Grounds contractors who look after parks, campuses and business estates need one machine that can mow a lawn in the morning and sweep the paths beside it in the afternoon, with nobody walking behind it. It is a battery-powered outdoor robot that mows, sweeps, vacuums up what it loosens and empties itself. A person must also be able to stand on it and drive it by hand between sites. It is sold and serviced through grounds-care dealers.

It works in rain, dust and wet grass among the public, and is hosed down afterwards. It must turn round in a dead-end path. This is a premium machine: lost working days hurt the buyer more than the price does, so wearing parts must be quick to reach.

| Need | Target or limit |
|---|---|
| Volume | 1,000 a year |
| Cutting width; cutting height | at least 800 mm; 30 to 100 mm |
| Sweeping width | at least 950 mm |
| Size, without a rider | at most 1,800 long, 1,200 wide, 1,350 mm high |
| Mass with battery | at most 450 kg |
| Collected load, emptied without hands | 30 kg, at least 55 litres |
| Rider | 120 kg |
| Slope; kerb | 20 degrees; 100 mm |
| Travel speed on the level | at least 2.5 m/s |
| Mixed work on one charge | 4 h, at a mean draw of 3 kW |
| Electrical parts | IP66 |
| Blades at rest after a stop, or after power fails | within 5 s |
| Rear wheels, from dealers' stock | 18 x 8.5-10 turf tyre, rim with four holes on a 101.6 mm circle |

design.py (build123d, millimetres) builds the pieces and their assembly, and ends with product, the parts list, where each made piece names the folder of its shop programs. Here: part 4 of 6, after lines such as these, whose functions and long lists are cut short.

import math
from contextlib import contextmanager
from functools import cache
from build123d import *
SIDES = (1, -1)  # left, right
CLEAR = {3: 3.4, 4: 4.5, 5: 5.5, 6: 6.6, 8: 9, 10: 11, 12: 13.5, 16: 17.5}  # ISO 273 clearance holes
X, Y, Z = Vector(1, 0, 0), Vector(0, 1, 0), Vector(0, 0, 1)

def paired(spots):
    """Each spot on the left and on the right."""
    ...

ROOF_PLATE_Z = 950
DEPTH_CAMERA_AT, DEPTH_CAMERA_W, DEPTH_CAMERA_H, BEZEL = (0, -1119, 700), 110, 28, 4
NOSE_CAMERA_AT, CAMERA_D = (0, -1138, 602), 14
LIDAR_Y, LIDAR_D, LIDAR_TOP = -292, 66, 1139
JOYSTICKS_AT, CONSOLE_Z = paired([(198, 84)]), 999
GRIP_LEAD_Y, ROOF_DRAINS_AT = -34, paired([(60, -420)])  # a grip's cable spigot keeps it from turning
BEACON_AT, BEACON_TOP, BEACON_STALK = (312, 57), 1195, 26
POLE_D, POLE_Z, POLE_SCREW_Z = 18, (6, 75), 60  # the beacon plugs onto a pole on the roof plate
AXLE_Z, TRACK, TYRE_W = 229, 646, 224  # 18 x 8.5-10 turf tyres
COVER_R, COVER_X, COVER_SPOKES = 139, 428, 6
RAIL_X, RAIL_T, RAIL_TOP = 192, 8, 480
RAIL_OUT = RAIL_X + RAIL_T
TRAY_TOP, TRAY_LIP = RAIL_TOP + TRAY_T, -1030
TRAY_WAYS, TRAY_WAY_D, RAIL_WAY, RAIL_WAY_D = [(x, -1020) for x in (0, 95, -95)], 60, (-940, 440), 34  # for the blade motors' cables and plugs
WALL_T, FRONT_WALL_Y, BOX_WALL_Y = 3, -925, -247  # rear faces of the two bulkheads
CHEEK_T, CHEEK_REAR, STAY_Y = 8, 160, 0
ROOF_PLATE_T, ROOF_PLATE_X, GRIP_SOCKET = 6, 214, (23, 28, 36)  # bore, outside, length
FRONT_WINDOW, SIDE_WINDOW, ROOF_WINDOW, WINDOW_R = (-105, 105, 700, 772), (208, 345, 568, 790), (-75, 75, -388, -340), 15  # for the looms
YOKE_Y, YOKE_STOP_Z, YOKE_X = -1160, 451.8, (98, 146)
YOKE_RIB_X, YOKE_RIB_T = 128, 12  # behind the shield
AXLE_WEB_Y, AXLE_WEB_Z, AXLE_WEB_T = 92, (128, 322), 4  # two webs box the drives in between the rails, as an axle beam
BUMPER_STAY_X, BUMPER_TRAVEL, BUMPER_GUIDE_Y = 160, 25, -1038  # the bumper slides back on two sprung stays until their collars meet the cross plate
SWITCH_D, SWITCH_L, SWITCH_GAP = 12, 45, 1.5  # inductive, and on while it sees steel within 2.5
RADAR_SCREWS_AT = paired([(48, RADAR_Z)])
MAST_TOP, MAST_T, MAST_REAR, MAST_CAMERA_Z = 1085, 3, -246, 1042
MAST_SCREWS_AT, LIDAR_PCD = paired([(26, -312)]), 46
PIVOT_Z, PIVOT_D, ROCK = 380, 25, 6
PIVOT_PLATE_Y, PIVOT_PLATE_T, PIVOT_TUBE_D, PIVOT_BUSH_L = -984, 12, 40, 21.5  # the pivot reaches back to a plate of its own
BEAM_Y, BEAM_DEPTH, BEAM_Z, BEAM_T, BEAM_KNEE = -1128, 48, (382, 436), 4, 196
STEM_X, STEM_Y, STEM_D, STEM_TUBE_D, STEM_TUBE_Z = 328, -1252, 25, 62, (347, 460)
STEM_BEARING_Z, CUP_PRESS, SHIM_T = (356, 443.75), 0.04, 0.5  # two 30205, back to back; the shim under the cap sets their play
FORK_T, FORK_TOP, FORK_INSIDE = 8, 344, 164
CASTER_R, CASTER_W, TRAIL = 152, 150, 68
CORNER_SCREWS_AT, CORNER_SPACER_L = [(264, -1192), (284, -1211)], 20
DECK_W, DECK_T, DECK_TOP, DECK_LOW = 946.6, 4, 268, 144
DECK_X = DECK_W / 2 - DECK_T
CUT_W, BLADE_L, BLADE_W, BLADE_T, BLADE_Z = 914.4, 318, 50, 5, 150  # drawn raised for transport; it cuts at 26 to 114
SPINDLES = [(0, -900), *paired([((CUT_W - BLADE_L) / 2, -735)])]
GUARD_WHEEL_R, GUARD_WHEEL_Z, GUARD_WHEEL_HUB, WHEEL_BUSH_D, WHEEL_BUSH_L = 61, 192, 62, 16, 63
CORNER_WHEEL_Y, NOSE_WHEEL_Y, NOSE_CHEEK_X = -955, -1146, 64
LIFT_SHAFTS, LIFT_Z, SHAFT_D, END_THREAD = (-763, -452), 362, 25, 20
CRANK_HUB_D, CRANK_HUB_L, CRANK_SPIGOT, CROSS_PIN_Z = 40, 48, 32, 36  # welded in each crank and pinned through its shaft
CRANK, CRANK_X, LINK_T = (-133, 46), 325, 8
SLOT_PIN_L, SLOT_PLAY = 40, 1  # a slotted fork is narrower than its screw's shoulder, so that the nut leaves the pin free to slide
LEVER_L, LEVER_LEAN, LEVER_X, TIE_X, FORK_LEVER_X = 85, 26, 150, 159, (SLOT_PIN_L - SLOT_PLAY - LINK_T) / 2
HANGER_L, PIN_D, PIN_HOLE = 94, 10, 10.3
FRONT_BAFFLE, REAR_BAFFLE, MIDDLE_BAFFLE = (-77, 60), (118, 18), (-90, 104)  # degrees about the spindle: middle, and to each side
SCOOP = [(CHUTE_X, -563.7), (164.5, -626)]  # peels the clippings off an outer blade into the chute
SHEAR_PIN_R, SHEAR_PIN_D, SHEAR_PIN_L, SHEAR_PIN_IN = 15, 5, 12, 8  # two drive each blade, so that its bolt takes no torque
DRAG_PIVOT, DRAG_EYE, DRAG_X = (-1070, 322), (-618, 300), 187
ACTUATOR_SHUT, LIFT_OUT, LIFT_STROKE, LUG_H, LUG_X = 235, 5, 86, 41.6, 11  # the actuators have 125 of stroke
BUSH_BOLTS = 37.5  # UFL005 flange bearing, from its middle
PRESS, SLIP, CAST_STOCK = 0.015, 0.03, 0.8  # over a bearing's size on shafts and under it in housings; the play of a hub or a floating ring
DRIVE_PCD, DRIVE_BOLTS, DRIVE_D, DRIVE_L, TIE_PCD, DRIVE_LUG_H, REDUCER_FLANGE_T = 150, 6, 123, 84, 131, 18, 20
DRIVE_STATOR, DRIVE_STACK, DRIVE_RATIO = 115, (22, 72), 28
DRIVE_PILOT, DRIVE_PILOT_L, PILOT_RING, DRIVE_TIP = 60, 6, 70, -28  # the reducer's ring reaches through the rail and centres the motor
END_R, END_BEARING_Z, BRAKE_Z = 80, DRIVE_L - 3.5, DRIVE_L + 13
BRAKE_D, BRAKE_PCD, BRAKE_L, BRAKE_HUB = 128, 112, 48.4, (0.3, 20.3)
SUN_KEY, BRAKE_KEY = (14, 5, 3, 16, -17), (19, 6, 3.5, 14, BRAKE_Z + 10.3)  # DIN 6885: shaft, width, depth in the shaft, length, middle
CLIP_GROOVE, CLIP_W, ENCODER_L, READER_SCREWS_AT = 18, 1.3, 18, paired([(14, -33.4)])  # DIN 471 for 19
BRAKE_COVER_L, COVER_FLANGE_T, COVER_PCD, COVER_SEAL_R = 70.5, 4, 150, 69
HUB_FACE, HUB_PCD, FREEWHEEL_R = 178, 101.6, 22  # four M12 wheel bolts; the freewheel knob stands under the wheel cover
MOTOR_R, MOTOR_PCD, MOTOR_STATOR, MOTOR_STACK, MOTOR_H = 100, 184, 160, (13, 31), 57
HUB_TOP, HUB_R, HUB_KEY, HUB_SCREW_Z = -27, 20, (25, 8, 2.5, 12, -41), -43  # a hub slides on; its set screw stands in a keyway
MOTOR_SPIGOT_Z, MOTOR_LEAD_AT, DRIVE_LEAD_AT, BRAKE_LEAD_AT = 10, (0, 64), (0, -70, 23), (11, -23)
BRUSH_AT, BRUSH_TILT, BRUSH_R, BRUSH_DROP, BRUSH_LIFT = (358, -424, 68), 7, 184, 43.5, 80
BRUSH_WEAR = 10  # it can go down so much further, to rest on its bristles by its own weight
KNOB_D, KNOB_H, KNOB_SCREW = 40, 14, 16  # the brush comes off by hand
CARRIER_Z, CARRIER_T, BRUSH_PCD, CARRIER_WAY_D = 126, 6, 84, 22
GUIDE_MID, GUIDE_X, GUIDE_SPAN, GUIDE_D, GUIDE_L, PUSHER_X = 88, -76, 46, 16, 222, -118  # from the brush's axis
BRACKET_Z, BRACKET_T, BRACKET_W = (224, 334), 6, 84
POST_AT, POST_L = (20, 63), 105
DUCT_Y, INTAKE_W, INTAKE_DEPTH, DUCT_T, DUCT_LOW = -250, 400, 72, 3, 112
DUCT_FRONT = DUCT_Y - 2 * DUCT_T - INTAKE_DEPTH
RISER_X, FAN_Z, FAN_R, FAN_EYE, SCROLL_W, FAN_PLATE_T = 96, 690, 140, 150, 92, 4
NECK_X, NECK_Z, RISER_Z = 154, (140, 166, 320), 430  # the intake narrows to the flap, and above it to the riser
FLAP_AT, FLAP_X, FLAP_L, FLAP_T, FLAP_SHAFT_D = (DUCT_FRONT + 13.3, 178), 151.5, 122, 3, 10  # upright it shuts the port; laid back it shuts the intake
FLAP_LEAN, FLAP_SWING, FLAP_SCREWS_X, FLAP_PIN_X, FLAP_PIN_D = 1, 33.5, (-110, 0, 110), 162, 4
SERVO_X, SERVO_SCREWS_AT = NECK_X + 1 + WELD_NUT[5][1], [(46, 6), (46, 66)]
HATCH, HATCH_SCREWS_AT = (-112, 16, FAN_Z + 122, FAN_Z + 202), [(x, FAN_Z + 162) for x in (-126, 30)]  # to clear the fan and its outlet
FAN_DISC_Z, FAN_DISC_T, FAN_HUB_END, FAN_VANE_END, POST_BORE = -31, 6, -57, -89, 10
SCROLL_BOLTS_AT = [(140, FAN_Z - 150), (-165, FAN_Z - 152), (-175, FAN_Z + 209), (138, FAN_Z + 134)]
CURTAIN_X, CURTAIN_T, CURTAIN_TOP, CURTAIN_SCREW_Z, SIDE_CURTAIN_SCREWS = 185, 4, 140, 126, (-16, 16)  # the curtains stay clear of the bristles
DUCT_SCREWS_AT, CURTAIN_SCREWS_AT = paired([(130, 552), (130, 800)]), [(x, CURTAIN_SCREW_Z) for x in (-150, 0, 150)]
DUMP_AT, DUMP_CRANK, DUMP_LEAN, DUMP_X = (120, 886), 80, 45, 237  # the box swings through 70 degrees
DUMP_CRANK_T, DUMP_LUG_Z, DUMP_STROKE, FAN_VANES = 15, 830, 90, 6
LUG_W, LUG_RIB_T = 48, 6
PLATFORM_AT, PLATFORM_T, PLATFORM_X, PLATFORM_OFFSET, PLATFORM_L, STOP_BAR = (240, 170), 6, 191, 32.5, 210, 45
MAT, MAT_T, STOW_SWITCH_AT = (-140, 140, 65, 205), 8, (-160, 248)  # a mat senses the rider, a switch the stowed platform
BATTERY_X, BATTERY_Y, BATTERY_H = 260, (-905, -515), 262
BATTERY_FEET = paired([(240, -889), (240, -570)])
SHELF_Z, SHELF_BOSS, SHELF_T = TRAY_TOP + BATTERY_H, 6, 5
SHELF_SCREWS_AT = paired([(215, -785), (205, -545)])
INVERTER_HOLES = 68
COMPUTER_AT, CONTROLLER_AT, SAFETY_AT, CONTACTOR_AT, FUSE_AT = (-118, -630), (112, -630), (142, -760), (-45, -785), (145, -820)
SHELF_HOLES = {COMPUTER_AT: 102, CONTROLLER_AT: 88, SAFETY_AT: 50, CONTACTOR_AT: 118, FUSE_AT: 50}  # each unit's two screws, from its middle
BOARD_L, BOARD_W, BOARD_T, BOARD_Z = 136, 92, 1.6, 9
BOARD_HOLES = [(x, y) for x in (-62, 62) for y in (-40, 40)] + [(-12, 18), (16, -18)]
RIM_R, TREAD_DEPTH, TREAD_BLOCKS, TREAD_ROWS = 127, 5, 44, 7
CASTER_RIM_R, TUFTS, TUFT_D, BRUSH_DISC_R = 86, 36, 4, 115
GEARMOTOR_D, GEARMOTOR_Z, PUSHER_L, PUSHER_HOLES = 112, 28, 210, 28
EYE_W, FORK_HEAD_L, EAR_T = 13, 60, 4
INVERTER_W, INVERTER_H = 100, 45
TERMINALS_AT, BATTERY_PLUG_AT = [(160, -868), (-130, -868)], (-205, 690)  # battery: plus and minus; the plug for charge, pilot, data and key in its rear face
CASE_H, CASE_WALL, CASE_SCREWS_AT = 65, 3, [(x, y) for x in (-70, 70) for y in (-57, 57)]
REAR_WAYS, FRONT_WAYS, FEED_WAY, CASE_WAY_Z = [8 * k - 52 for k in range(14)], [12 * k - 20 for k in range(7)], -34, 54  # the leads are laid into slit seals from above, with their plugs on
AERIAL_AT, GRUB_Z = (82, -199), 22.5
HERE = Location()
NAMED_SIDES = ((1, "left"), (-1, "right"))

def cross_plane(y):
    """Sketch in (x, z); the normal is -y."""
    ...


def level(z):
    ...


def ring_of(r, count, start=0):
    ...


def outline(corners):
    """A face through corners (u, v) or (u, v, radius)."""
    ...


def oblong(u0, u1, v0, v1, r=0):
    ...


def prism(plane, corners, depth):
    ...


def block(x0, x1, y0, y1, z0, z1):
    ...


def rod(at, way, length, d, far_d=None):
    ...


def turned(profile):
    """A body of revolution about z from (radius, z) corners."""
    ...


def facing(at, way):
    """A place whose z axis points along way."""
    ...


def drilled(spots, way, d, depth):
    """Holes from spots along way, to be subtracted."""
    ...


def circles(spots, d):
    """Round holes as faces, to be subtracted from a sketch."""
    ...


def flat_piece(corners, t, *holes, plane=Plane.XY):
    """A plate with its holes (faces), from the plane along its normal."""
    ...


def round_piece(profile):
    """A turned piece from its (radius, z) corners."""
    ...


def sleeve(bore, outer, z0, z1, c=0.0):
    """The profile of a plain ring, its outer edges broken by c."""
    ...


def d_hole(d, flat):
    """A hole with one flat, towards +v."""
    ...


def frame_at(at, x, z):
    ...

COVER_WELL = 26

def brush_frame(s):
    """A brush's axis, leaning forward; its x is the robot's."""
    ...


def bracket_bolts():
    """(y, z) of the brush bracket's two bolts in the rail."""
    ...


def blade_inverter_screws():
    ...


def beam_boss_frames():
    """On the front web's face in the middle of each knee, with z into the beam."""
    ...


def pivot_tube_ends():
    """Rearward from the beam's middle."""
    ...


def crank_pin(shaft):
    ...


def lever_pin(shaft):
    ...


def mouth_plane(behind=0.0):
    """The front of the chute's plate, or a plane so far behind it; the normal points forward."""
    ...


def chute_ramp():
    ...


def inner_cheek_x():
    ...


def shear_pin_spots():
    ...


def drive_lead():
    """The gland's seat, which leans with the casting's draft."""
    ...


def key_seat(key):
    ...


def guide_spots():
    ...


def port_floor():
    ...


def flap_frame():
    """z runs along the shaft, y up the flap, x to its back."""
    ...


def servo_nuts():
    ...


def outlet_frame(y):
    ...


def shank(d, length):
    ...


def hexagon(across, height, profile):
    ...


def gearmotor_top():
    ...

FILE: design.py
def make_brush_disc():
    r = BRUSH_DISC_R
    with BuildPart() as disc:
        add(turned([(0, 0), (24, 0), (24, 12), (66, 12), (78, -4), (r, -4), (r, 5, 3), (r - 9, 7), (r - 14, 12), (84, 13), (72, 26), (66, 26), (64, 22), (0, 22)]))
        extrude(d_hole(20.2, 8.1), amount=22, dir=Z, mode=Mode.SUBTRACT)
    return disc.part


def make_brush_knob():
    """A five-lobed knob screw."""
    with BuildPart() as knob:
        add(turned([*shank(10, KNOB_SCREW), (15, 0), (15, 4), (KNOB_D / 2, 4), (KNOB_D / 2, KNOB_H, 2), (0, KNOB_H)]))
        add([rod((*p, 4), Z, KNOB_H, 14) for p in ring_of(KNOB_D / 2 + 3, 5)], mode=Mode.SUBTRACT)
    return knob.part


def make_brush_tufts():
    """Two rows of splayed tufts on their common root."""
    with BuildPart() as tufts:
        add(turned(sleeve(160, 2 * BRUSH_DISC_R - 14, -11, -4)))
        for row, (root, tip) in enumerate([(102, BRUSH_R), (92, BRUSH_R - 10)]):
            way = Vector(tip - root, 0, 8 - BRUSH_DROP)
            add([rod((root, 0, -8), way, way.length, TUFT_D).rotate(Axis.Z, 360 * (k + row / 2) / TUFTS) for k in range(TUFTS)])
    return tufts.part


# ---------------------------------------------------------------- bought wheels, about z

def make_rear_tyre():
    w, r = TYRE_W / 2, AXLE_Z - TREAD_DEPTH
    half = [(RIM_R, 88), (141, 90), (152, w - 6, 20), (180, w + 1, 60), (208, w - 3, 25), (r, w - 24, 25)]
    inside = [(RIM_R, 76), (150, 94), (195, 98), (r - 9, 76)]
    pitch, long = (2 * w - 60) / (TREAD_ROWS - 1), math.pi * AXLE_Z / TREAD_BLOCKS - 2.2
    stud = [(-long, -5), (0, -14.5), (long, -5), (long, 5), (0, 14.5), (-long, 5)]
    with BuildPart() as tyre:
        add(turned([*half, *[(p[0], -p[1], *p[2:]) for p in half[::-1]], *[(u, -v) for u, v in inside], *inside[::-1]]))
        studs = [prism(Plane((r - 4, 0, pitch * (row - TREAD_ROWS // 2)), x_dir=Y, z_dir=X), stud, TREAD_DEPTH + 3.6).rotate(Axis.Z, 360 * (k + row / 2) / TREAD_BLOCKS)
                 for row in range(TREAD_ROWS) for k in range(TREAD_BLOCKS)]
        lug = prism(Plane.XZ.offset(-5), [(r - 6, w - 20), (r + 2, w - 16), (r - 5, w - 5), (r - 19, w - 1), (r - 24, w - 8)], 10)
        lugs = [side.rotate(Axis.Z, 240 * (k + 0.4) / TREAD_BLOCKS) for side in (lug, lug.mirror(Plane.XY)) for k in range(TREAD_BLOCKS * 3 // 2)]
        add(studs + lugs)
    return tyre.part


def make_rear_rim():
    """Its disc lies outboard, at +z."""
    seat, r = RAIL_OUT + HUB_FACE - TRACK / 2, RIM_R
    with BuildPart() as rim:
        add(turned([(33.25, seat), (r - 4, seat), (r - 4, -91.5), (r + 10, -92.5), (r + 10, -89.5), (r, -88), (r, 88), (r + 10, 89.5), (r + 10, 90.5), (r - 4, 90.5), (r - 4, seat + 5), (33.25, seat + 5)]))
        add(drilled([(*p, seat) for p in ring_of(HUB_PCD / 2, 4, 45)], Z, CLEAR[12], 5), mode=Mode.SUBTRACT)
    return rim.part


def make_caster_tyre():
    w = CASTER_W / 2
    half = [(CASTER_RIM_R, w - 8), (CASTER_RIM_R + 26, w + 0.5, 70), (CASTER_R - 4, w - 4, 27)]
    return round_piece([*half, (CASTER_R + 0.3, 0, 650), *[(p[0], -p[1], *p[2:]) for p in half[::-1]]])


def make_caster_rim():
    w, r = CASTER_W / 2, CASTER_RIM_R
    half = [(17, w - 12), (20 - PRESS / 2, w - 12), (20 - PRESS / 2, w), (25, w), (26, 30, 8), (r - 14, 32, 10), (r - 4, w - 7), (r, w - 8)]
    return round_piece([*half, *[(p[0], -p[1], *p[2:]) for p in half[::-1]]])


def make_guard_wheel():
    w, r = GUARD_WHEEL_HUB / 2, GUARD_WHEEL_R
    half = [(WHEEL_BUSH_D / 2 + 0.15, w), (13, w), (14, 14), (32, 14), (36, 25, 4), (r, 25, 22)]
    return round_piece([*half, *[(p[0], -p[1], *p[2:]) for p in half[::-1]]])


# ---------------------------------------------------------------- bought electrics

def make_battery():
    (front, rear), low = BATTERY_Y, TRAY_TOP
    with BuildPart() as pack:
        add(prism(level(low), oblong(-BATTERY_X, BATTERY_X, front, rear, 10), BATTERY_H))
        add([prism(level(low + 8), oblong(x - 16, x + 16, y - 18, y + 18), BATTERY_H).moved(Pos(math.copysign(5, x), 0, 0)) for x, y in BATTERY_FEET], mode=Mode.SUBTRACT)
        add([rod((x, y, SHELF_Z), Z, SHELF_BOSS, 18) for x, y in SHELF_SCREWS_AT] + [rod((x, y, SHELF_Z), Z, 42, 30) for x, y in TERMINALS_AT])
        add(rod((BATTERY_PLUG_AT[0], rear, BATTERY_PLUG_AT[1]), Y, 20, 52))
        add(drilled([(x, y, low) for x, y in BATTERY_FEET], Z, CLEAR[8], 8) + drilled([(x, y, SHELF_Z + SHELF_BOSS) for x, y in SHELF_SCREWS_AT], -Z, 6, 12), mode=Mode.SUBTRACT)
    return pack.part


def cased_unit(holes, width, height, fins=0):
    """A sealed box on z = 0 with an ear at each end of x."""
    with BuildPart() as unit:
        add([prism(level(0), oblong(8 - holes, holes - 8, -width / 2, width / 2, 5), height), prism(level(0), oblong(-holes - 8, holes + 8, -14, 14, 5), EAR_T)])
        for k in range(fins):
            v = width * 0.8 * ((k + 0.5) / fins - 0.5)
            add(block(-holes, holes, v - 2.5, v + 2.5, height - 9, height + 1), mode=Mode.SUBTRACT)
        add(drilled(paired([(holes, 0, 0)]), Z, CLEAR[5], EAR_T), mode=Mode.SUBTRACT)
    return unit.part


def make_inverter():
    return cased_unit(INVERTER_HOLES, INVERTER_W, INVERTER_H, 9)


def make_computer():
    return cased_unit(SHELF_HOLES[COMPUTER_AT], 140, 62, 12)


def make_converter():
    return cased_unit(INVERTER_HOLES, 80, 45, 7)


def make_contactor():
    return cased_unit(SHELF_HOLES[CONTACTOR_AT], 120, 85)


def make_safety_relay():
    return cased_unit(SHELF_HOLES[SAFETY_AT], 56, 45)


def make_blade_brake():
    return cased_unit(INVERTER_HOLES, 76, INVERTER_H, 7)


def make_proximity_switch():
    """M12 x 1, its face at z = 0."""
    return round_piece([*shank(SWITCH_D, SWITCH_L), (0, 0)])


def make_safety_mat():
    """In the platform's frame."""
    return flat_piece(oblong(*MAT, 8), MAT_T, plane=level(PLATFORM_OFFSET))


def make_fuse():
    return cased_unit(SHELF_HOLES[FUSE_AT], 38, 40)


def make_radar():
    return cased_unit(RADAR_SCREWS_AT[0][0], 60, 48)


def case_entries():
    """Each slit seal's frame, on the outside of its wall with y inward, its cables' places, and their diameter."""
    x, y = SHELF_HOLES[CONTROLLER_AT] - 8, BOARD_W / 2 + 4 + CASE_WALL
    return {"Rear": (Pos(0, y, 0) * Rot(0, 0, 180), [-u for u in REAR_WAYS], 5), "Front": (Pos(0, -y, 0), FRONT_WAYS, 5), "Feed": (Pos(-x, 0, 0) * Rot(0, 0, -90), [-FEED_WAY], 11)}


def entry_window(ways, d):
    return oblong(min(ways) - d / 2 - 3, max(ways) + d / 2 + 3, CASE_WAY_Z - d / 2 - 3, CASE_H)


def make_entry_seal(wall):
    """A rubber comb that slides into its window from above; the lid squeezes its slits shut."""
    _, ways, d = case_entries()[wall]
    (u0, low, _), (u1, _, _) = entry_window(ways, d)[:2]
    with BuildPart() as seal:
        add([block(u0, u1, 0, CASE_WALL, low, CASE_H), *(block(u0 - 2, u1 + 2, v, v + 1.5, low - 2, CASE_H) for v in (-1.5, CASE_WALL))])
        add(drilled([(u, -2, CASE_WAY_Z) for u in ways], Y, d + 0.2, 8) + [block(u - 0.1, u + 0.1, -2, 6, CASE_WAY_Z, CASE_H) for u in ways], mode=Mode.SUBTRACT)
    return seal.part


def make_controller_case():
    x, y = BOARD_L / 2 + 4, BOARD_W / 2 + 4
    with BuildPart() as case:
        add(cased_unit(SHELF_HOLES[CONTROLLER_AT], 2 * (y + CASE_WALL), CASE_H))
        add([rod((*p, CASE_H - 13), Z, 13, 10) for p in CASE_SCREWS_AT])
        add(prism(level(CASE_WALL), oblong(-x - 5, x + 5, -y, y, 3), CASE_H), mode=Mode.SUBTRACT)
        add([rod((*p, 2), Z, BOARD_Z - 2, 7) for p in BOARD_HOLES])
        add(drilled([(*p, BOARD_Z) for p in BOARD_HOLES], -Z, 3, 6) + drilled([(*p, CASE_H) for p in CASE_SCREWS_AT], -Z, 4, 10), mode=Mode.SUBTRACT)
        add([at * prism(cross_plane(CASE_WALL + 1), entry_window(ways, d), CASE_WALL + 2) for at, ways, d in case_entries().values()], mode=Mode.SUBTRACT)
    return case.part


def make_controller_lid():
    x, y = SHELF_HOLES[CONTROLLER_AT] - 8, CASE_SCREWS_AT[-1][1] + 5
    return flat_piece(oblong(-x, x, -y, y, 6), 3, circles(CASE_SCREWS_AT, CLEAR[4]))


def make_lidar():
    r, top = LIDAR_D / 2, LIDAR_TOP - MAST_TOP
    with BuildPart() as lidar:
        add(turned([(0, 0), (r, 0), (r, 17), (r - 1.5, 17), (r - 1.5, top - 7), (r, top - 7), (r, top, 2), (0, top)]))
        add(drilled([(*p, 0) for p in ring_of(LIDAR_PCD / 2, 3, 270)], Z, 4, 9), mode=Mode.SUBTRACT)
    return lidar.part


def make_mast_camera():
    with BuildPart() as camera:
        add([prism(level(0), oblong(-22, 22, -18, 18, 4), 66), rod((0, 0, 66), Z, 26, 26)])
        add(drilled(paired([(16, 0, 0)]), Z, 4, 9), mode=Mode.SUBTRACT)
    return camera.part


def make_depth_camera():
    """Its face at z = 0, looking along +z."""
    w, h = DEPTH_CAMERA_W / 2, DEPTH_CAMERA_H / 2
    with BuildPart() as camera:
        add([prism(level(-34), oblong(-w, w, -h, h, 6), 34), prism(level(-25), oblong(-w - 15, w + 15, -6, 6, 4), 3)])
        add([prism(level(-9), oblong(7 - w, w - 7, 6 - h, h - 6, 5), 10), *drilled(paired([(w + 10, 0, -25)]), Z, 3.8, 3)], mode=Mode.SUBTRACT)
    return camera.part


def make_barrel(d, length, lens):
    """A round lamp behind z = 0, with its lens."""
    r = d / 2 - 0.05
    return round_piece([(0, -length), (r, -length), (r, 0), (r - 1.5, 0), (r - 1.5, -0.6), (r * 0.62, -0.6), (r * 0.35, lens * 0.75), (0, lens)])


def make_colour_camera():
    """An M14 x 1 body behind its flange."""
    r = CAMERA_D / 2
    return round_piece([*shank(CAMERA_D, 30), (r + 1.5, 0), (r + 1.5, 1), (r - 1.5, 1), (r - 1.5, 0.4), (r * 0.62, 0.4), (r * 0.35, 0.8), (0, 0.9)])


def make_aerial():
    return flat_piece(oblong(-24, 24, -22, 22, 6), 14)


def make_joystick():
    """A forward-leaning grip with a thumb stick; z = 0 is the console."""
    sections = [(0, 19, -52, 52), (6, 18, -50, 34), (16, 17, -54, 14), (40, 17, -68, -6), (54, 18, -96, -16), (64, 19, -113, -26), (74, 15, -102, -38)]
    with BuildPart() as grip:
        add(Solid.make_loft([level(z) * outline(oblong(-w, w, front, rear, w - 4)).outer_wire() for z, w, front, rear in sections]))
        add([rod((0, 0, 1), -Z, CONSOLE_Z - ROOF_PLATE_Z - 4, 22), rod((0, GRIP_LEAD_Y, 1), -Z, 7, 10), turned([(0, 72), (3, 72), (3, 85), (12, 87), (12, 90), (8, 92), (0, 92)]).moved(Pos(0, -68, 0))])
    return grip.part


def make_stop_base():
    return round_piece([(0, -46), (10, -46), (10, -16), (11, -16), (11, 0), (14.5, 0), (14.5, 4), (9, 4), (9, 6), (0, 6)])


def make_stop_button():
    return round_piece([(0, 6), (9, 6), (9, 9), (15, 10), (15, 16, 3), (0, 18)])


def make_charge_socket():
    return round_piece([(0, -38), (14, -38), (14, -16), (16, -16), (16, 0), (21, 0), (21, 3), (18, 3), (18, 6, 2), (0, 6)])


def make_key_switch():
    with BuildPart() as switch:
        add(turned([(0, -38), (10, -38), (10, -16), (11, -16), (11, 0), (14.5, 0), (14.5, 3), (9, 5), (0, 5)]))
        add(block(-4, 4, -1, 1, -5, 6), mode=Mode.SUBTRACT)
    return switch.part


def make_rain_sensor():
    return round_piece([(0, -24), (10, -24), (10, -16), (11, -16), (11, 0), (19, 0), (19, 1.5, 1), (0, 2)])


def make_beacon_pole():
    """Its contacts are at the top; the lead plugs into its stud from below."""
    r, (foot, top) = POLE_D / 2, POLE_Z
    with BuildPart() as pole:
        add(hexagon(21, foot, [(3, -14), (5, -14), (5, 0), (r, 0), (r, top - 1), (r - 1, top), (0, top), (0, 0), (3, 0)]))
    return pole.part


def make_beacon_stalk():
    r, top, (foot, socket) = BEACON_STALK / 2, BEACON_TOP - ROOF_PLATE_Z - 38, POLE_Z
    with BuildPart() as stalk:
        add(turned([(POLE_D / 2 + 0.05, foot), (r, foot), (r, top - 48, 20), (34, top - 28), (38, top - 24), (38, top), (0, top), (0, socket + 1), (POLE_D / 2 + 0.05, socket + 1)]))
        add(rod((0, 0, POLE_SCREW_Z), Y, r + 1, 5), mode=Mode.SUBTRACT)
    return stalk.part


def make_beacon_dome():
    return round_piece([(0, 0), (35.5, 0), (35.5, 38, 35), (0, 38)])


# ---------------------------------------------------------------- where it all goes

def xyz(v):
    return [round(c, 4) for c in Vector(v)]


def spot(frame, *p):
    return (frame * Pos(*p)).position


def along(frame, way=Z):
    return spot(frame, *way) - frame.position


def on_side(x, y=0.0, z=0.0):
    """For plates drawn in (y, z): their thickness runs from x to the left."""
    return frame_at((x, y, z), Y, X)


class Plan:
    """Where each copy sits, what it moves with, how it is fixed, and when it goes in."""

    def __init__(self):
        self.at, self.bodies, self.body = {}, {"chassis": []}, "chassis"
        self.joins, self.order, self.joints, self.loops, self.stops, self.couples, self.drives, self.springs = [], [], [], [], [], [], [], []

    def place(self, name, at, body=None, **joins):
        self.at.setdefault(name, []).append(at)
        copy = f"{name}-{len(self.at[name])}"
        self.bodies.setdefault(body or self.body, []).append(copy)
        self.joins += [[copy, other, how] for how, others in joins.items() for other in ([others] if isinstance(others, str) else others)]
        return copy

    def step(self, copies, *path):
        """path: the moves from its place outward."""
        way = {"path": [xyz(move) for move in path]} if len(path) > 1 else {"from": xyz(path[0].normalized()), "travel": round(path[0].length)} if path else {}
        self.order.append({"put": copies, **way})
        return copies

    def put(self, name, at, *path, **more):
        return self.step([self.place(name, at, **more)], *path)[0]

    def screws(self, name, spots, way, frame=HERE, travel=None, then=(), **more):
        """Fasteners that come from way, and before that by the moves in then; a screw's name ends in its length."""
        size = name.split("x")[-1]
        reach = travel or (float(size) + 3 if size[0].isdigit() else 20)
        return self.step([self.place(name, frame * facing(p, way), **more) for p in spots], along(frame, way) * reach, *then)

    def bearing(self, size, at, way, inner, outer):
        """inner and outer: (body, the copy that the ring is pressed on or into, if any)."""
        rings = [self.place(f"Bearing {size} {ring} ring", at, body, press=seat or []) for ring, (body, seat) in (("inner", inner), ("outer", outer))]
        return self.step(rings, way)

    def press(self, a, b):
        self.joins.append([a, b, "press"])

    @contextmanager
    def group(self, name, *path, body=None):
        """What is put inside is built on the bench, then goes in as one."""
        order, before, self.order, self.body = self.order, self.body, [], body or self.body
        yield
        order.append({"group": name, "steps": self.order})
        self.order, self.body = order, before
        self.step(["@" + name], *path)

    def joint(self, name, on, at, axis, kind="hinge", **more):
        self.joints.append({"name": name, "type": kind, "on": on, "moves": name, "at": xyz(at), "axis": xyz(axis), **more})

    def loop(self, a, b, at):
        self.loops.append({"between": [a, b], "at": xyz(at), "axis": xyz(X)})

    def drive(self, joint, by, rated, peak, speed, brake=False):
        self.drives.append({"joint": joint, "by": by, "rated": rated, "peak": peak, "speed": speed, "brake": brake})

    def bolt(self, name, at, half, body, way=X):
        """An M10 bolt and lock nut that draw two cheeks, 2 x half over, tight on the bushes between them."""
        self.screws(name, [Vector(at) + way * half], way, body=body)
        self.screws("Lock nut M10", [Vector(at) - way * half], -way, body=body)

    def pin(self, at, half, body, way=X, then=()):
        """A shoulder screw and lock nut through a fork; the eye turns on the ground shoulder, which is 2 x half long."""
        self.screws(f"Shoulder screw 10x{2 * half:g}", [Vector(at) + way * half], way, travel=2 * half + 15, body=body)
        self.screws("Lock nut M8", [Vector(at) - way * half], -way, then=then, body=body)

    def crank(self, name, at, hub_at, shaft, way, body):
        """A crank welded to its hub, slid on along way and pinned through the shaft."""
        with self.group(f"{body} crank {len(self.at.get(name, ())) + 1}", way * 45, body=body):
            arm = self.put(name, at)
            hub = self.put("Crank hub", hub_at, along(hub_at) * 20, weld=arm)
        self.put("Spring pin", hub_at * facing((0, 0, CROSS_PIN_Z), Y), along(hub_at, Y) * math.copysign(45, -along(hub_at, Y).Z), body=body, press=[hub, shaft])

    def shoulder_pin(self, at, way, body=None, then=()):
        """A shoulder screw in the tapped plate whose face is at, locked by a thin nut behind it."""
        self.screws("Shoulder screw 10x10", [at + way * 10], way, travel=25, then=then, body=body)
        self.screws("Thin nut M8", [at - way * LINK_T], -way, travel=8, then=then, body=body)

    def end_bolt(self, at, way, length=20, body=None):
        """Threadlocked, as is every screw in a piece that turns or shakes."""
        washer = self.put("Large washer M10", facing(at, way), way * 8, body=body)
        self.screws(f"Hex bolt M10x{length}", [Vector(at) + way * 2.5], way, body=body)
        return washer


def actuator_lugs(plan, x, at, way, host):
    """Two lugs that stand on host and point along way."""
    for s in SIDES:
        plan.put("Actuator lug", frame_at(Vector(x + s * LUG_X - LINK_T / 2, *at) - way * LUG_H, way.cross(X), X), way * 30, weld=host)


def lift_anchor():
    y, z = lever_pin(LIFT_SHAFTS[0])
    return y + ACTUATOR_SHUT + LIFT_OUT, z


def dump_anchor():
    return BOX_WALL_Y + LUG_H, DUMP_LUG_Z


def stop_bar_front():
    return PLATFORM_AT[0] - STOP_BAR - SHAFT_D / 2


def weld_chassis(plan):
    rails = [plan.put("Rail", on_side(RAIL_X))]
    webs = [plan.put("Axle web", Pos(0, s * AXLE_WEB_Y, 0), -X * 40, weld=rails) for s in SIDES]
    bar = plan.put("Stop bar", facing((0, PLATFORM_AT[0] - STOP_BAR, PLATFORM_AT[1] + STOP_BAR), X), -X * 40, weld=rails)
    rails.append(plan.put("Rail", on_side(-RAIL_OUT), -X * 60, weld=[*webs, bar]))
    tray = plan.put("Tray", HERE, Z * 60, weld=rails)
    plan.screws("Weld nut M8", [(x, y, RAIL_TOP) for x, y in BATTERY_FEET], -Z, weld=tray)
    cross = plan.put("Cross plate", HERE, -Y * 60, weld=[*rails, tray])
    plan.put("Pivot plate", HERE, -Z * 140, weld=[*rails, tray])
    plan.put("Switch tab", Pos(0, stop_bar_front(), 0), -Y * 20, weld=bar)
    plan.put("Box pan", HERE, Z * 120, weld=rails)
    yoke = plan.put("Pivot yoke", HERE, -Y * 60, weld=cross)
    for s in SIDES:
        plan.put("Yoke rib", on_side(s * YOKE_RIB_X - YOKE_RIB_T / 2), Z * 40, weld=[cross, yoke])
        plan.put("Bumper guide", Pos(s * BUMPER_STAY_X, 0, 0), Z * 40, weld=tray)
    front = plan.put("Front bulkhead", HERE, Z * 90, weld=tray)
    plan.screws("Weld nut M5", [(x, FRONT_WALL_Y, z) for x, z in blade_inverter_screws()], Y, weld=front)
    cheeks = [plan.put("Cheek", on_side(x), Z * 60, weld=rail) for x, rail in zip((RAIL_OUT - CHEEK_T, -RAIL_OUT), rails)]
    wall = plan.put("Box bulkhead", HERE, Z * 60, weld=cheeks)
    for (s, side), cheek in zip(NAMED_SIDES, cheeks):
        plan.put(f"{side.title()} corner stay", HERE, X * s * 60, weld=cheek)
        plan.put(f"{side.title()} rear panel", HERE, X * s * 60, weld=cheek)
    plan.put("Inlet spout", outlet_frame(BOX_WALL_Y), Y * 40, weld=wall)
    top = plan.put("Roof plate", HERE, Z * 60, weld=[wall, *cheeks])
    plan.screws("Weld nut M10", [(*BEACON_AT, ROOF_PLATE_Z - ROOF_PLATE_T)], -Z, weld=top)
    plan.screws("Grip socket", [(x, y, ROOF_PLATE_Z) for x, y in JOYSTICKS_AT], Z, weld=top)
    actuator_lugs(plan, 0, lift_anchor(), -Z, tray)
    actuator_lugs(plan, DUMP_X + DUMP_CRANK_T + 8, dump_anchor(), Y, wall)
    for z in (DUMP_LUG_Z + LUG_W / 2, DUMP_LUG_Z - LUG_W / 2 - LUG_RIB_T):
        plan.put("Lug rib", Pos(0, 0, z), Y * 80, weld=[wall, cheeks[0]])


def guard_cable_ways(plan):
    plan.screws("Tray grommet", [(x, y, TRAY_TOP) for x, y in TRAY_WAYS], Z, snap="Tray-1")
    for k, s in enumerate(SIDES, 1):
        plan.screws("Rail grommet", [(s * RAIL_OUT, *RAIL_WAY)], X * s, snap=f"Rail-{k}")
        plan.put("Side edge trim", cross_plane(BOX_WALL_Y).location * Pos(0 if s > 0 else -sum(SIDE_WINDOW[:2]), 0, 0), -Y * 12, snap="Box bulkhead-1")
    plan.put("Front edge trim", cross_plane(FRONT_WALL_Y).location, -Y * 12, snap="Front bulkhead-1")
    plan.put("Roof edge trim", Pos(0, 0, ROOF_PLATE_Z - ROOF_PLATE_T), Z * 12, snap="Roof plate-1")


def fit_flange_bearings(plan, body, y, z, bolts):
    for s in SIDES:
        at = frame_at((s * RAIL_OUT, y, z), bolts, X * s)
        plan.step([plan.place("Bearing flange", at), plan.place("Bearing insert", at, body)], X * s * 140)
        plan.screws("Hex bolt M8x16", paired([(BUSH_BOLTS, 0, 8)]), Z, at)
        plan.screws("Set screw M5x6", [(0, SHAFT_D / 2 + 6, GRUB_Z)], Y, at, body=body)

def fit_actuator(plan, name, anchor, pin, stroke, cut_off):
    """Its case is pinned between two lugs; the rod is the joint name. Its driver is set to stop at cut_off newtons, which cranks and pins bear."""
    way = (pin - anchor).normalized()
    parts = [plan.place("Actuator case", frame_at(anchor, X, way), name + " actuator"), plan.place("Actuator rod", frame_at(pin, X, way), name)]
    plan.step(parts, *([-Z * 45] if name == "deck lift" else [Y * 13, Z * 55, X * 250]))
    plan.pin(anchor, LUG_X + LINK_T / 2, "chassis", -X if name == "deck lift" else X)
    plan.joint(name + " actuator", "chassis", anchor, X)
    plan.joint(name, name + " actuator", pin, way, "slide", range=[0, stroke])
    plan.drive(name, parts, cut_off, cut_off, 12, brake=True)


def crank_frame(shaft, x):
    return frame_at((x, shaft, LIFT_Z), (0, *CRANK), X)


def fit_lift(plan):
    """Two cross shafts, tied into a parallelogram and turned by one screw actuator."""
    for end, y, way in zip(("front", "rear"), LIFT_SHAFTS, (-Z * 90, -Y * 60)):
        body, lever_way = end + " lift shaft", (0, lever_pin(y)[0] - y, lever_pin(y)[1] - LIFT_Z)
        with plan.group(body, way, body=body):
            shaft = plan.put("Lift shaft", crank_frame(y, 0))
            for name, x in [("Fork lever", FORK_LEVER_X)] * (end == "front") + [("Tie lever", LEVER_X)]:
                for s in SIDES:
                    plan.put(name, frame_at((s * x, y, LIFT_Z), lever_way, X), X * s * (CRANK_X + 15 - x), weld=shaft)
        fit_flange_bearings(plan, body, y, LIFT_Z, Y if end == "front" else Z)
        for s in SIDES:
            plan.crank("Lift crank", crank_frame(y, s * CRANK_X), frame_at((s * (CRANK_X + LINK_T / 2), y, LIFT_Z), (0, *CRANK), X * -s), shaft, X * s, body)
            plan.end_bolt((s * (CRANK_X + LINK_T / 2), y, LIFT_Z), X * s, body=body)
        plan.joint(body, "chassis", (0, y, LIFT_Z), X)
    front, rear = (Vector(0, *lever_pin(y)) for y in LIFT_SHAFTS)
    fit_actuator(plan, "deck lift", Vector(0, *lift_anchor()), front, LIFT_STROKE, 2000)
    for s in SIDES:
        plan.put("Spacer M10", facing(front + X * s * (EYE_W + SLOT_PLAY) / 2, X * s), -Y * 60, -Z * 400, body="front lift shaft")
    plan.pin(front, SLOT_PIN_L / 2, "front lift shaft")
    plan.loop("deck lift", "front lift shaft", front)
    for s, side in NAMED_SIDES:
        body = side + " tie bar"
        plan.put("Tie bar", frame_at(front + X * s * TIE_X, Y, X), -Z * 40, Y * 304, -Z * 300, body=body)
        for pin, end in ((front, "front"), (rear, "rear")):
            plan.shoulder_pin(pin + X * s * (LEVER_X + LINK_T / 2), X * s, end + " lift shaft")
        plan.joint(body, "front lift shaft", front + X * s * TIE_X, X)
        plan.loop(body, "rear lift shaft", rear + X * s * TIE_X)


def fit_drive(plan, s, side):
    at = frame_at((s * RAIL_X, 0, AXLE_Z), Y * s, X * -s)
    inward, rotor, wheel, brake = along(at), side + " rotor", side + " wheel", at * Pos(0, 0, BRAKE_Z)
    back = brake * Pos(0, 0, BRAKE_L)
    with plan.group(side + " drive motor", inward * (2 - DRIVE_TIP), -Z * 200):
        housing = plan.put("Drive housing", at)
        stator = plan.put("Drive stator", at * Pos(0, 0, DRIVE_STACK[0]), inward * 75, glue=housing)
        plan.screws("Gland M25", [(0, 0, 0)], Z, at * drive_lead())
        inner = plan.bearing(6204, at * Pos(0, 0, 2), inward * 90, (rotor, None), ("chassis", housing))[0]  # backed up through the seal's bore while the shaft is pressed in
        with plan.group(side + " rotor shaft", inward * 120, body=rotor):
            shaft = plan.put("Drive shaft", at, press=inner)
            magnets = plan.put("Drive rotor", at * Pos(0, 0, DRIVE_STACK[0]), inward * 150, press=shaft)
            plan.bearing(6004, at * Pos(0, 0, END_BEARING_Z), inward * 90, (rotor, shaft), ("chassis", None))
        plan.put("Drive seal", at * Pos(0, 0, 1.3) * Rot(180, 0, 0), inward * -35, press=housing)  # its lip faces the gearbox's oil
        plan.put("Wave washer", at * Pos(0, 0, END_BEARING_Z + 12), inward * 80)
        with plan.group(side + " end shield", inward * 90):
            plan.put("Drive shield", at)
            plan.put("Shield O-ring", at * Pos(0, 0, DRIVE_L - 0.75), inward * -10)
        plan.screws("Socket screw M5x90", [(*p, 0) for p in ring_of(TIE_PCD / 2, 4, 45)], -Z, at)
        for name, key in (("Sun key", SUN_KEY), ("Brake key", BRAKE_KEY)):
            plan.put(name, at * key_seat(key), along(at, X) * 6, body=rotor)
        plan.step([plan.place("Brake", brake), plan.place("Brake disc", brake, rotor)], inward * 70)
        plan.screws("Socket screw M6x55", [(*p, BRAKE_L) for p in ring_of(BRAKE_PCD / 2, 3, 90)], Z, brake)
        plan.put("Circlip", brake * Pos(0, 0, BRAKE_HUB[1] + 0.05), inward * 50, body=rotor, snap=shaft)
        plan.step([plan.place("Encoder reader", back), plan.place("Encoder ring", back, rotor)], inward * 22)
        plan.screws("Socket screw M3x12", [(*p, 6.8) for p in READER_SCREWS_AT], Z, back)
        for way in (X, Y):
            plan.screws("Set screw M3x5", [way * 11 + Z * 14], way, back, body=rotor)
        with plan.group(side + " brake cover", inward * 72):
            plan.put("Brake cover", brake)
            plan.put("Cover O-ring", brake * Pos(0, 0, 0.75), inward * -10)
            plan.screws("Gland M12", [(*BRAKE_LEAD_AT, BRAKE_COVER_L)], Z, brake)
            plan.screws("Panel nut M12", [(*BRAKE_LEAD_AT, BRAKE_COVER_L - 2.5)], -Z, brake)
        plan.screws("Socket screw M4x10", [(*p, COVER_FLANGE_T) for p in ring_of(COVER_PCD / 2, 4, 45)], Z, brake)
    sun, carrier = plan.place("Reducer sun", at, rotor), plan.place("Reducer carrier", at, wheel)
    case = plan.place("Reducer case", at)
    rings = [plan.place(name, at * Pos(0, 0, z)) for name, z in (("Reducer bearing", -158), ("Reducer bearing", -118), ("Reducer seal", -165.5), ("Reducer O-ring", -3.05))]
    knob = plan.place("Freewheel knob", at * Pos(FREEWHEEL_R, 0, -RAIL_T - HUB_FACE - 10), wheel)
    plan.step([case, sun, carrier, knob, *rings], inward * -60)
    plan.screws("Socket screw M8x45", [(*p, -RAIL_T - REDUCER_FLANGE_T) for p in ring_of(DRIVE_PCD / 2, DRIVE_BOLTS)], -Z, at)
    plan.joint(wheel, "chassis", at.position, X)
    plan.joint(rotor, "chassis", at.position, X)
    plan.couples.append({"follows": rotor, "drive": wheel, "ratio": DRIVE_RATIO, "between": [sun, carrier], "unit": True})
    plan.drive(wheel, [stator, magnets], 216, 400, 760, brake=True)  # 8.2 N m through a gear of 94 %; the inverter holds the peak to the gearbox's rating


def fit_rear_wheel(plan, s, side):
    at, body = frame_at((s * TRACK / 2, 0, AXLE_Z), Y, X * s), side + " wheel"
    plan.step([plan.place("Rear rim", at, body), plan.place("Rear tyre", at, body)], X * s * 240)
    plan.screws("Hex bolt M12x20", [(*p, RAIL_OUT + HUB_FACE + 5 - TRACK / 2) for p in ring_of(HUB_PCD / 2, 4, 45)], Z, at, body=body)
    cover = frame_at((s * COVER_X, 0, AXLE_Z), Y, X * s)
    disc = plan.put("Wheel cover", cover, X * s * 50, body=body)
    plan.screws("Socket screw M8x16", [(0, 0, -COVER_WELL)], Z, cover, travel=50, body=body)  # threadlocked
    plan.put("Cover plug", cover, X * s * 15, body=body, press=disc)


def fit_beam(plan):
    pivot = Vector(0, BEAM_Y, PIVOT_Z)
    with plan.group("beam", -Z * 150, body="beam"):
        top = plan.put("Beam top", Pos(0, 0, BEAM_Z[1] - BEAM_T))
        plan.screws("Weld nut M6", [(x, y, BEAM_Z[1] - BEAM_T) for x, y in paired(CORNER_SCREWS_AT)], -Z, weld=top)
        webs = [plan.put(name, HERE, way * 40, weld=top) for name, way in (("Beam front", -Y), ("Beam rear", Y))]
        for at in (Pos(0, 0, BEAM_Z[0]), Pos(0, 0, BEAM_Z[0] + BEAM_T) * Rot(0, 180, 0)):
            plan.put("Beam bottom", at, -Z * 50, weld=webs)
        for at in beam_boss_frames():
            plan.put("Beam boss", at * Pos(0, 0, -3), along(at) * -15, weld=webs[0])
        tube = plan.put("Pivot tube", facing(pivot, Y), Y * 60, weld=webs)
        for s, end in zip(SIDES, pivot_tube_ends()[::-1]):
            plan.put("Stem tube", Pos(s * STEM_X, STEM_Y, 0), Z * 100, weld=[top, *webs])
            plan.put("Pivot bush", facing(pivot + Y * end, Y * s), Y * s * 25, press=tube)
    plan.put("Pivot pin", facing((0, YOKE_Y, PIVOT_Z), Y), -Y * 190)
    plan.screws("Hex bolt M10x20", [(0, YOKE_Y - 10, PIVOT_Z)], -Y)  # the pin is held and drawn by it
    plan.end_bolt((0, PIVOT_PLATE_Y + PIVOT_PLATE_T, PIVOT_Z), Y)
    plan.joint("beam", "chassis", pivot, Y, range=[-ROCK, ROCK])
    plan.stops += [{"joint": "beam", "at": s * ROCK, "between": [top, "Pivot yoke-1"]} for s in SIDES]


def fit_caster(plan, s, side):
    at, tube, fork, wheel = Pos(s * STEM_X, STEM_Y, 0), f"Stem tube-{1 + (s < 0)}", side + " caster", side + " caster wheel"
    axle = facing(spot(at, 0, TRAIL, CASTER_R), X)
    cones = []
    for seat, way in ((at * Pos(0, 0, STEM_BEARING_Z[0] + 16.25) * Rot(180, 0, 0), -Z), (at * Pos(0, 0, STEM_BEARING_Z[1]), Z)):
        cones.append(plan.step([plan.place("Taper bearing cup", seat, "beam", press=tube), plan.place("Taper bearing cone", seat, fork)], way * 40)[1])
    plan.put("Stem seal", at * Pos(0, 0, STEM_TUBE_Z[0] + 0.5), -Z * 20, body="beam", press=tube)
    with plan.group(fork, -Z * 125, body=fork):
        plate = [plan.put("Left fork half", at)]
        plate.append(plan.put("Right fork half", at, -X * 20, weld=plate))
        plate.append(plan.put("Fork doubler", at, -Z * 30, weld=plate))
        plan.put("Fork gusset", at, -Y * 30, weld=plate)
        stem = plan.put("Stem", at, Z * 30, weld=plate)
        with plan.group(wheel, -Z * 60):
            rim = plan.step([plan.place("Caster rim", axle, wheel), plan.place("Caster tyre", axle, wheel)])[0]
            plan.put("Axle sleeve", axle, X * 170)
            for k in SIDES:
                plan.bearing(6203, axle * Pos(0, 0, k * (CASTER_W / 2 - 6) - 6), X * k * 30, (fork, f"Axle sleeve-{1 + (s < 0)}"), (wheel, rim))
                plan.put("Axle spacer", facing(axle.position + X * k * CASTER_W / 2, X * k), X * k * 15)
        plan.screws("Hex bolt M12x200", [axle.position + X * (FORK_INSIDE / 2 + FORK_T)], X)
        for name, rise in (("Washer M12", 0), ("Lock nut M12", 2.5)):
            plan.screws(name, [axle.position - X * (FORK_INSIDE / 2 + FORK_T + rise)], -X, travel=30)
    for cone in cones:
        plan.press(cone, stem)
    plan.put("Stem shim", at * Pos(0, 0, STEM_TUBE_Z[1]), Z * 10, body=fork)
    plan.put("Felt ring", at * Pos(0, 0, STEM_TUBE_Z[1]), Z * 10, body="beam", glue=tube)
    plan.put("Stem cap", at, Z * 20, body=fork)
    plan.screws("Button screw M10x25", [(0, 0, STEM_TUBE_Z[1] + 6)], Z, at, body=fork)
    plan.put(f"{side.title()} corner guard", HERE, Z * 130, body="beam")
    for name, rise in (("Spacer M6", 0), ("Large washer M6", CORNER_SPACER_L), ("Socket screw M6x30", CORNER_SPACER_L + 1.6)):  # they clamp on the spacers, not on foam
        plan.screws(name, [(s * x, y, BEAM_Z[1] + rise) for x, y in CORNER_SCREWS_AT], Z, travel=45, body="beam")
    plan.joint(fork, "beam", spot(at, 0, 0, STEM_BEARING_Z[0]), Z)
    plan.joint(wheel, fork, axle.position, X)


def build_motor(plan, at, fixed, rotor):
    """A blade or fan motor; the mounting bolts draw base and housing together."""
    up = along(at)
    base = plan.put("Motor base", at, body=fixed)
    inner = plan.bearing(6205, at * Pos(0, 0, -15), up * 30, (rotor, None), (fixed, base))[0]  # backed up through the seal's bore while the shaft is pressed in
    with plan.group(rotor + " shaft", up * 70, body=rotor):
        shaft = plan.put("Motor shaft", at, press=inner)
        magnets = plan.put("Motor rotor", at * Pos(0, 0, MOTOR_STACK[0]), up * 50, press=shaft)
        plan.bearing(6004, at * Pos(0, 0, 36), up * 25, (rotor, shaft), (fixed, None))
    plan.put("Motor seal", at * Pos(0, 0, -25), up * -35, body=fixed, press=base)
    plan.put("Wave washer", at * Pos(0, 0, 48), up * 10, body=fixed)
    plan.put("Motor O-ring", at * Pos(0, 0, 5.75), up * 60, body=fixed)
    with plan.group(rotor + " housing", up * 60, body=fixed):
        housing = plan.put("Motor housing", at)
        stator = plan.put("Motor stator", at * Pos(0, 0, MOTOR_STACK[0]), up * -45, glue=housing)
        plan.screws("Gland M20", [(*MOTOR_LEAD_AT, MOTOR_H)], Z, at)
    plan.joint(rotor, fixed, at.position, up)
    return [stator, magnets]


def key_hub(plan, at, rotor):
    plan.screws("Set screw M6x10", [(HUB_R, 0, HUB_SCREW_Z)], X, at, body=rotor)


def weld_deck(plan):
    middle, top = (DECK_TOP - DECK_T + DECK_LOW) / 2, plan.put("Deck top", HERE)
    skirts = [plan.put("Deck skirt", Pos(0, 0, middle) * Rot(0, turn, 0), -Z * 40, weld=top) for turn in (0, 180)]
    plan.joins.append([*skirts, "weld"])
    chute = plan.put("Discharge chute", HERE, Y * 40, weld=[top, *skirts])
    ramp = plan.put("Chute ramp", chute_ramp()[0].location, -Z * 130, weld=chute)
    plan.put("Chute plate", HERE, Y * 40, weld=[chute, ramp])
    plan.put("Middle baffle", Pos(*SPINDLES[0], middle), -Z * 130, weld=top)
    for s, skirt, (x, y) in zip(SIDES, skirts, SPINDLES[1:]):
        for name, (angle, _) in (("Front baffle", FRONT_BAFFLE), ("Deck baffle", REAR_BAFFLE)):
            plan.put(name, Pos(x, y, middle) * Rot(0, 0, s * (angle + 90)), -Z * 130, weld=top)
        root, tip = (Vector(s * u, v, middle) for u, v in SCOOP)
        plan.put("Deck scoop", frame_at(root, tip - root, Z.cross(tip - root) * s), -Z * 130, weld=top)
        for name, face, y in (("Outer cheek", DECK_X, CORNER_WHEEL_Y), ("Inner cheek", inner_cheek_x() - DECK_T, CORNER_WHEEL_Y), ("Nose cheek", NOSE_CHEEK_X, NOSE_WHEEL_Y)):
            plan.put(name, on_side(face if s > 0 else -face - DECK_T, y, GUARD_WHEEL_Z), -Y * 40, weld=skirt)
        for shaft in LIFT_SHAFTS:
            for k in SIDES:
                plan.put("Clevis half", frame_at((s * CRANK_X, crank_pin(shaft)[0], DECK_TOP), X * k, Z), Z * 30, weld=top)
        plan.put("Drag lug", on_side(s * (DRAG_X - 9) - LINK_T / 2, DRAG_EYE[0], DECK_TOP), Z * 30, weld=top)


def spindle_frames():
    """The outer motors' leads face forward, the middle one's to the left, clear of the pivot."""
    return [Pos(x, y, DECK_TOP) * Rot(0, 0, 180 if x else -90) for x, y in SPINDLES]


def fit_deck(plan):
    with plan.group("deck", mouth_plane().y_dir * -250, body="deck"):
        weld_deck(plan)
        for name, (x, y), at, phase in zip(("middle", "left", "right"), SPINDLES, spindle_frames(), (0, 90, 90)):
            blade = name + " blade"
            with plan.group(blade + " motor", Z * 130):
                motor = build_motor(plan, at, "deck", blade)
                hub = plan.put("Blade hub", at, -Z * 40, body=blade)
                plan.screws("Shear pin", [Vector(p) + Z * (SHEAR_PIN_IN - SHEAR_PIN_L / 2) for p in shear_pin_spots()], -Z, at, body=blade, press=hub)
                key_hub(plan, at, blade)
            plan.screws("Hex bolt M8x25", [(*p, -DECK_T) for p in ring_of(MOTOR_PCD / 2, 4, 45)], -Z, at)
            plan.put("Right blade" if x < 0 else "Blade", Pos(x, y, BLADE_Z) * Rot(0, 0, phase), -Z * 30, body=blade)
            plan.end_bolt((x, y, BLADE_Z), -Z, 90, blade)
            plan.drive(blade, motor, 3, 8, 27000, brake=True)  # by its inverter, and without power by the blade brake
        corner, nose = (DECK_X + inner_cheek_x()) / 2, (NOSE_CHEEK_X + 1) / 2
        for name, x, y in (("left corner", corner, CORNER_WHEEL_Y), ("right corner", -corner, CORNER_WHEEL_Y), ("left nose", nose, NOSE_WHEEL_Y), ("right nose", -nose, NOSE_WHEEL_Y)):
            axle = facing((x, y, GUARD_WHEEL_Z), X)
            plan.step([plan.place("Guard wheel", axle, name + " wheel"), plan.place("Guard wheel bush", axle)], -Y * 100)
            plan.joint(name + " wheel", "deck", (x, y, GUARD_WHEEL_Z), X)
        for s in SIDES:
            plan.bolt("Button screw M10x90", (s * corner, CORNER_WHEEL_Y, GUARD_WHEEL_Z), DECK_X + DECK_T - corner, "deck", X * s)
        plan.put("Washer M10", facing((-1, NOSE_WHEEL_Y, GUARD_WHEEL_Z), X), -Y * 90)
        plan.bolt("Hex bolt M10x150", (0, NOSE_WHEEL_Y, GUARD_WHEEL_Z), NOSE_CHEEK_X + DECK_T, "deck")
    for s, side in NAMED_SIDES:
        body, pivot, eye_at = side + " drag link", Vector(s * DRAG_X, *DRAG_PIVOT), Vector(s * DRAG_X, *DRAG_EYE)
        plan.put("Drag link", frame_at(pivot, eye_at - pivot, X), Z * 12, body=body)
        plan.shoulder_pin(pivot + X * s * 5, X * -s)
        plan.shoulder_pin(eye_at - X * s * 5, X * s, "deck", [Y * 110, -Z * 330])
        plan.joint(body, "chassis", pivot, X)
        if s > 0:
            plan.joint("deck", body, eye_at, X)
        else:
            plan.loop(body, "deck", eye_at)
        for end, shaft in zip(("front", "rear"), LIFT_SHAFTS):
            body, top = f"{side} {end} hanger", Vector(s * CRANK_X, *crank_pin(shaft))
            with plan.group(body, -Y * 45, body=body):
                plan.put("Rod end", Pos(top - Z * HANGER_L))
                plan.put("Thin nut M10", Pos(top - Z * (FORK_HEAD_L + 5)), Z * 30)
                plan.put("Fork head", Pos(top), Z * 30)
            plan.pin(top, 10, body, X * s)
            plan.pin(top - Z * HANGER_L, SLOT_PIN_L / 2, "deck", X * s, [Y * (60 if end == "rear" else -90), -Z * 330])
            plan.joint(body, end + " lift shaft", top, X)
            plan.loop(body, "deck", top - Z * HANGER_L)


def fit_brush(plan, s, side):
    """The carrier only hangs on the washer under the actuator's rod: over a kerb or hump it rides up with its guide rods."""
    at, lift, free, brush = brush_frame(s), side + " brush lift", side + " brush float", side + " brush"
    up, top, under = along(at), CARRIER_Z + CARRIER_T / 2, CARRIER_Z - CARRIER_T / 2
    guides, mounts, hook = [(s * x, y) for x, y in guide_spots()], ring_of(BRUSH_PCD / 2, 4, 45), at * Pos(s * PUSHER_X, GUIDE_MID, under)
    with plan.group(side + " brush bracket", X * s * 60):
        bracket = plan.put("Brush bracket", at * Pos(0, GUIDE_MID, 0) * Rot(0, 0, 90 - 90 * s))
        bushes = [plan.screws("Guide bush", [(*p, z) for p in guides], way, at, press=bracket) for z, way in zip(BRACKET_Z, (-Z, Z))]
    plan.screws("Hex bolt M8x16", [(s * (RAIL_OUT + BRACKET_T), y, z) for y, z in bracket_bolts()], X * s)
    pusher = [plan.place("Brush actuator case", at * Pos(s * PUSHER_X, GUIDE_MID, BRACKET_Z[1])), plan.place("Brush actuator rod", hook, lift)]
    plan.step(pusher, up * 215)
    plan.screws("Socket screw M6x12", [(s * PUSHER_X, GUIDE_MID + k * PUSHER_HOLES, BRACKET_Z[1] + 6) for k in SIDES], Z, at)
    with plan.group(free, up * -140, body=free):
        motor = plan.step([plan.place("Brush gearmotor", at), plan.place("Brush gearmotor shaft", at, brush)])
        plan.screws("Brush buffer", [(*p, gearmotor_top()) for p in mounts], Z, at)
        carrier = plan.put("Brush carrier", at * Pos(0, 0, CARRIER_Z) * Rot(0, 90 - 90 * s, 0), up * 20)
        plan.screws("Socket screw M6x12", [(*p, top) for p in mounts], Z, at)
        plan.screws("Carrier grommet", [(0, 0, top)], Z, at, snap=carrier)
        rods = [*guides, (s * POST_AT[0], POST_AT[1])]
        for name, p in zip(("Guide rod", "Guide rod", "Brush post"), rods):
            plan.put(name, at * Pos(*p, top), up * 20)
        plan.screws("Hex bolt M8x20", [(*p, under) for p in rods], -Z, at)
    washer = plan.end_bolt(hook.position, -up, body=lift)
    plan.step([plan.place("Brush disc", at, brush), plan.place("Brush tufts", at, brush)], up * -35)
    plan.screws("Brush knob", [(0, 0, 0)], -Z, at, body=brush)
    # The tufts reach under the deck's skirt, so the brushes are taken off for cuts under 85; the bare hubs then lift clear at every height.
    plan.joint(lift, "chassis", spot(at, s * PUSHER_X, GUIDE_MID, BRACKET_Z[0]), up, "slide", range=[-BRUSH_WEAR, BRUSH_LIFT])
    rise = BRACKET_Z[0] - 1 - top
    plan.joint(free, lift, spot(at, s * GUIDE_X, GUIDE_MID, BRACKET_Z[0]), up, "slide", range=[0, rise], holds_by="load")  # the ground lifts it, and it falls back
    plan.stops += [{"joint": free, "at": 0, "between": [carrier, washer]}, {"joint": free, "at": rise, "between": [carrier, bushes[0][0]]}]
    plan.joint(brush, free, at.position, up * -s)
    plan.drive(lift, pusher, 500, 700, 15, brake=True)
    plan.drive(brush, motor, 7, 14, 720)


def fan_frame():
    return frame_at((0, DUCT_FRONT - SCROLL_W - FAN_PLATE_T, FAN_Z), X, -Y)


def fit_curtain(plan, name, at):
    """A rubber strip under its bar; at lies on the wall, with -y outward."""
    out = along(at, -Y)
    plan.put(name, at, out * 20)
    plan.put("Curtain bar", at * Pos(0, -CURTAIN_T, 0), out * 20)
    plan.screws("Button screw M5x14", [(x, -CURTAIN_T - 2, z) for x, z in CURTAIN_SCREWS_AT], -Y, at)


def fit_flap(plan, walls):
    at, seat, body = flap_frame(), on_side(SERVO_X, *FLAP_AT), "intake flap"
    for s, wall in zip(SIDES, walls):
        plan.put("Flap bush", facing((s * (NECK_X + 1), *FLAP_AT), X * s), X * s * 10, press=wall)
    shaft = plan.put("Flap shaft", at, X * 350, body=body)
    plan.put("Intake flap", at * frame_at((-FLAP_SHAFT_D / 2, 0, 0), Z, -X), along(at, Y) * 14, Y * 20, -Z * 215, body=body)
    plan.screws("Socket screw M4x14", [(FLAP_SHAFT_D / 2, 0, z) for z in FLAP_SCREWS_X], X, at, travel=80, body=body)
    servo = plan.step([plan.place("Flap servo", seat), plan.place("Flap servo output", at * Pos(0, 0, SERVO_X), body)], X * 35)
    plan.screws("Socket screw M5x10", [(*p, EAR_T) for p in SERVO_SCREWS_AT], Z, seat)
    plan.screws("Flap pin", [(0, 0, FLAP_PIN_X)], -X, at, travel=30, body=body, press=[shaft, servo[1]])
    plan.joint(body, "chassis", at.position, -X, range=[0, FLAP_SWING])
    plan.drive(body, servo, 5, 8, 60, brake=True)


def fit_suction(plan):
    inside, middle, walls = DUCT_FRONT + DUCT_T, (DUCT_FRONT + DUCT_Y) / 2, []
    with plan.group("duct", -Z * 820):
        back = plan.put("Duct back", Pos(0, DUCT_Y, 0))
        for d, spots in ((5, CURTAIN_SCREWS_AT), (6, DUCT_SCREWS_AT)):
            plan.screws(f"Weld nut M{d}", [(x, DUCT_Y - DUCT_T, z) for x, z in spots], -Y, weld=back)
        for s in SIDES:
            walls.append(plan.put("Servo wall" if s > 0 else "Duct wall", Pos(0, middle, 0), -Y * 40, weld=back))
            plan.screws("Weld nut M5", [(s * INTAKE_W / 2, middle + v, CURTAIN_SCREW_Z) for v in SIDE_CURTAIN_SCREWS], X * -s, weld=walls[-1])
        plan.screws("Weld nut M5", [(NECK_X + 1, y, z) for y, z in servo_nuts()], X, weld=walls[0])
        walls.append(plan.put("Outlet tube", outlet_frame(inside), -Y * 40, weld=back))
        with plan.group("duct front", -Y * 40):
            front = plan.put("Duct front", Pos(0, inside, 0), weld=walls)
            for d, spots in ((5, CURTAIN_SCREWS_AT), (8, SCROLL_BOLTS_AT)):
                plan.screws(f"Weld nut M{d}", [(x, inside, z) for x, z in spots], Y, weld=front)
        collar = plan.put("Port collar", HERE, -Y * 40, weld=front)
        floor = plan.put("Port floor", port_floor()[0].location, -Y * 80, weld=[front, collar])
        rim = plan.put("Port flange", HERE, -Y * 40, weld=[collar, floor])
        plan.put("Port seal", HERE, -Y * 20, glue=rim)
        fit_flap(plan, walls[:2])
        fit_curtain(plan, "Front curtain", Pos(0, DUCT_FRONT, 0))
        fit_curtain(plan, "Rear curtain", Pos(0, DUCT_Y, 0) * Rot(0, 0, 180))
        for s in SIDES:
            face = INTAKE_W / 2 + 2 + CURTAIN_T
            plan.put("Side curtain", on_side(face - CURTAIN_T if s > 0 else -face, middle), X * s * 20)
            for name, rise in (("Large washer M5", 0), ("Button screw M5x14", 1.2)):
                plan.screws(name, [(s * (face + rise), middle + v, CURTAIN_SCREW_Z) for v in SIDE_CURTAIN_SCREWS], X * s)
    plan.screws("Button screw M6x12", [(x, BOX_WALL_Y, z) for x, z in DUCT_SCREWS_AT], Y)
    at = fan_frame()
    with plan.group("fan unit", -Y * 3, -X * 620):
        plate = plan.put("Fan plate", Pos(0, DUCT_FRONT - SCROLL_W, 0))
        plan.put("Scroll", Pos(0, DUCT_FRONT, FAN_Z), Y * 30, weld=plate)
        for x, z in SCROLL_BOLTS_AT:
            plan.put("Fan post", facing((x, DUCT_FRONT, z), -Y), Y * 30, weld=plate)
        with plan.group("fan motor", -Y * 70):
            motor = build_motor(plan, at, "chassis", "fan")
        plan.screws("Hex bolt M8x25", [(*p, -FAN_PLATE_T) for p in ring_of(MOTOR_PCD / 2, 4, 45)], -Z, at)
        with plan.group("impeller", Y * 80, body="fan"):
            hub = plan.put("Fan hub", at)
            disc = plan.put("Fan disc", at, Y * 40, weld=hub)
            for k in range(FAN_VANES):
                plan.put("Fan vane", at * Rot(0, 0, 360 * (k + 0.5) / FAN_VANES), Y * 30, weld=[disc, hub])
        plan.screws("Hex bolt M10x25", [(0, 0, FAN_HUB_END)], -Z, at, body="fan")
        key_hub(plan, at, "fan")
    face = at.position.Y
    plan.screws("Hex bolt M8x110", [(x, face, z) for x, z in SCROLL_BOLTS_AT], -Y)
    plan.put("Fan hatch", Pos(0, face, 0), -Y * 20)
    plan.screws("Socket screw M5x8", [(x, face - FAN_PLATE_T, z) for x, z in HATCH_SCREWS_AT], -Y)
    plan.drive("fan", motor, 3, 8, 24000)  # it runs only while the box is shut; its current falls when the load covers the screens, and it reverses to free a jam
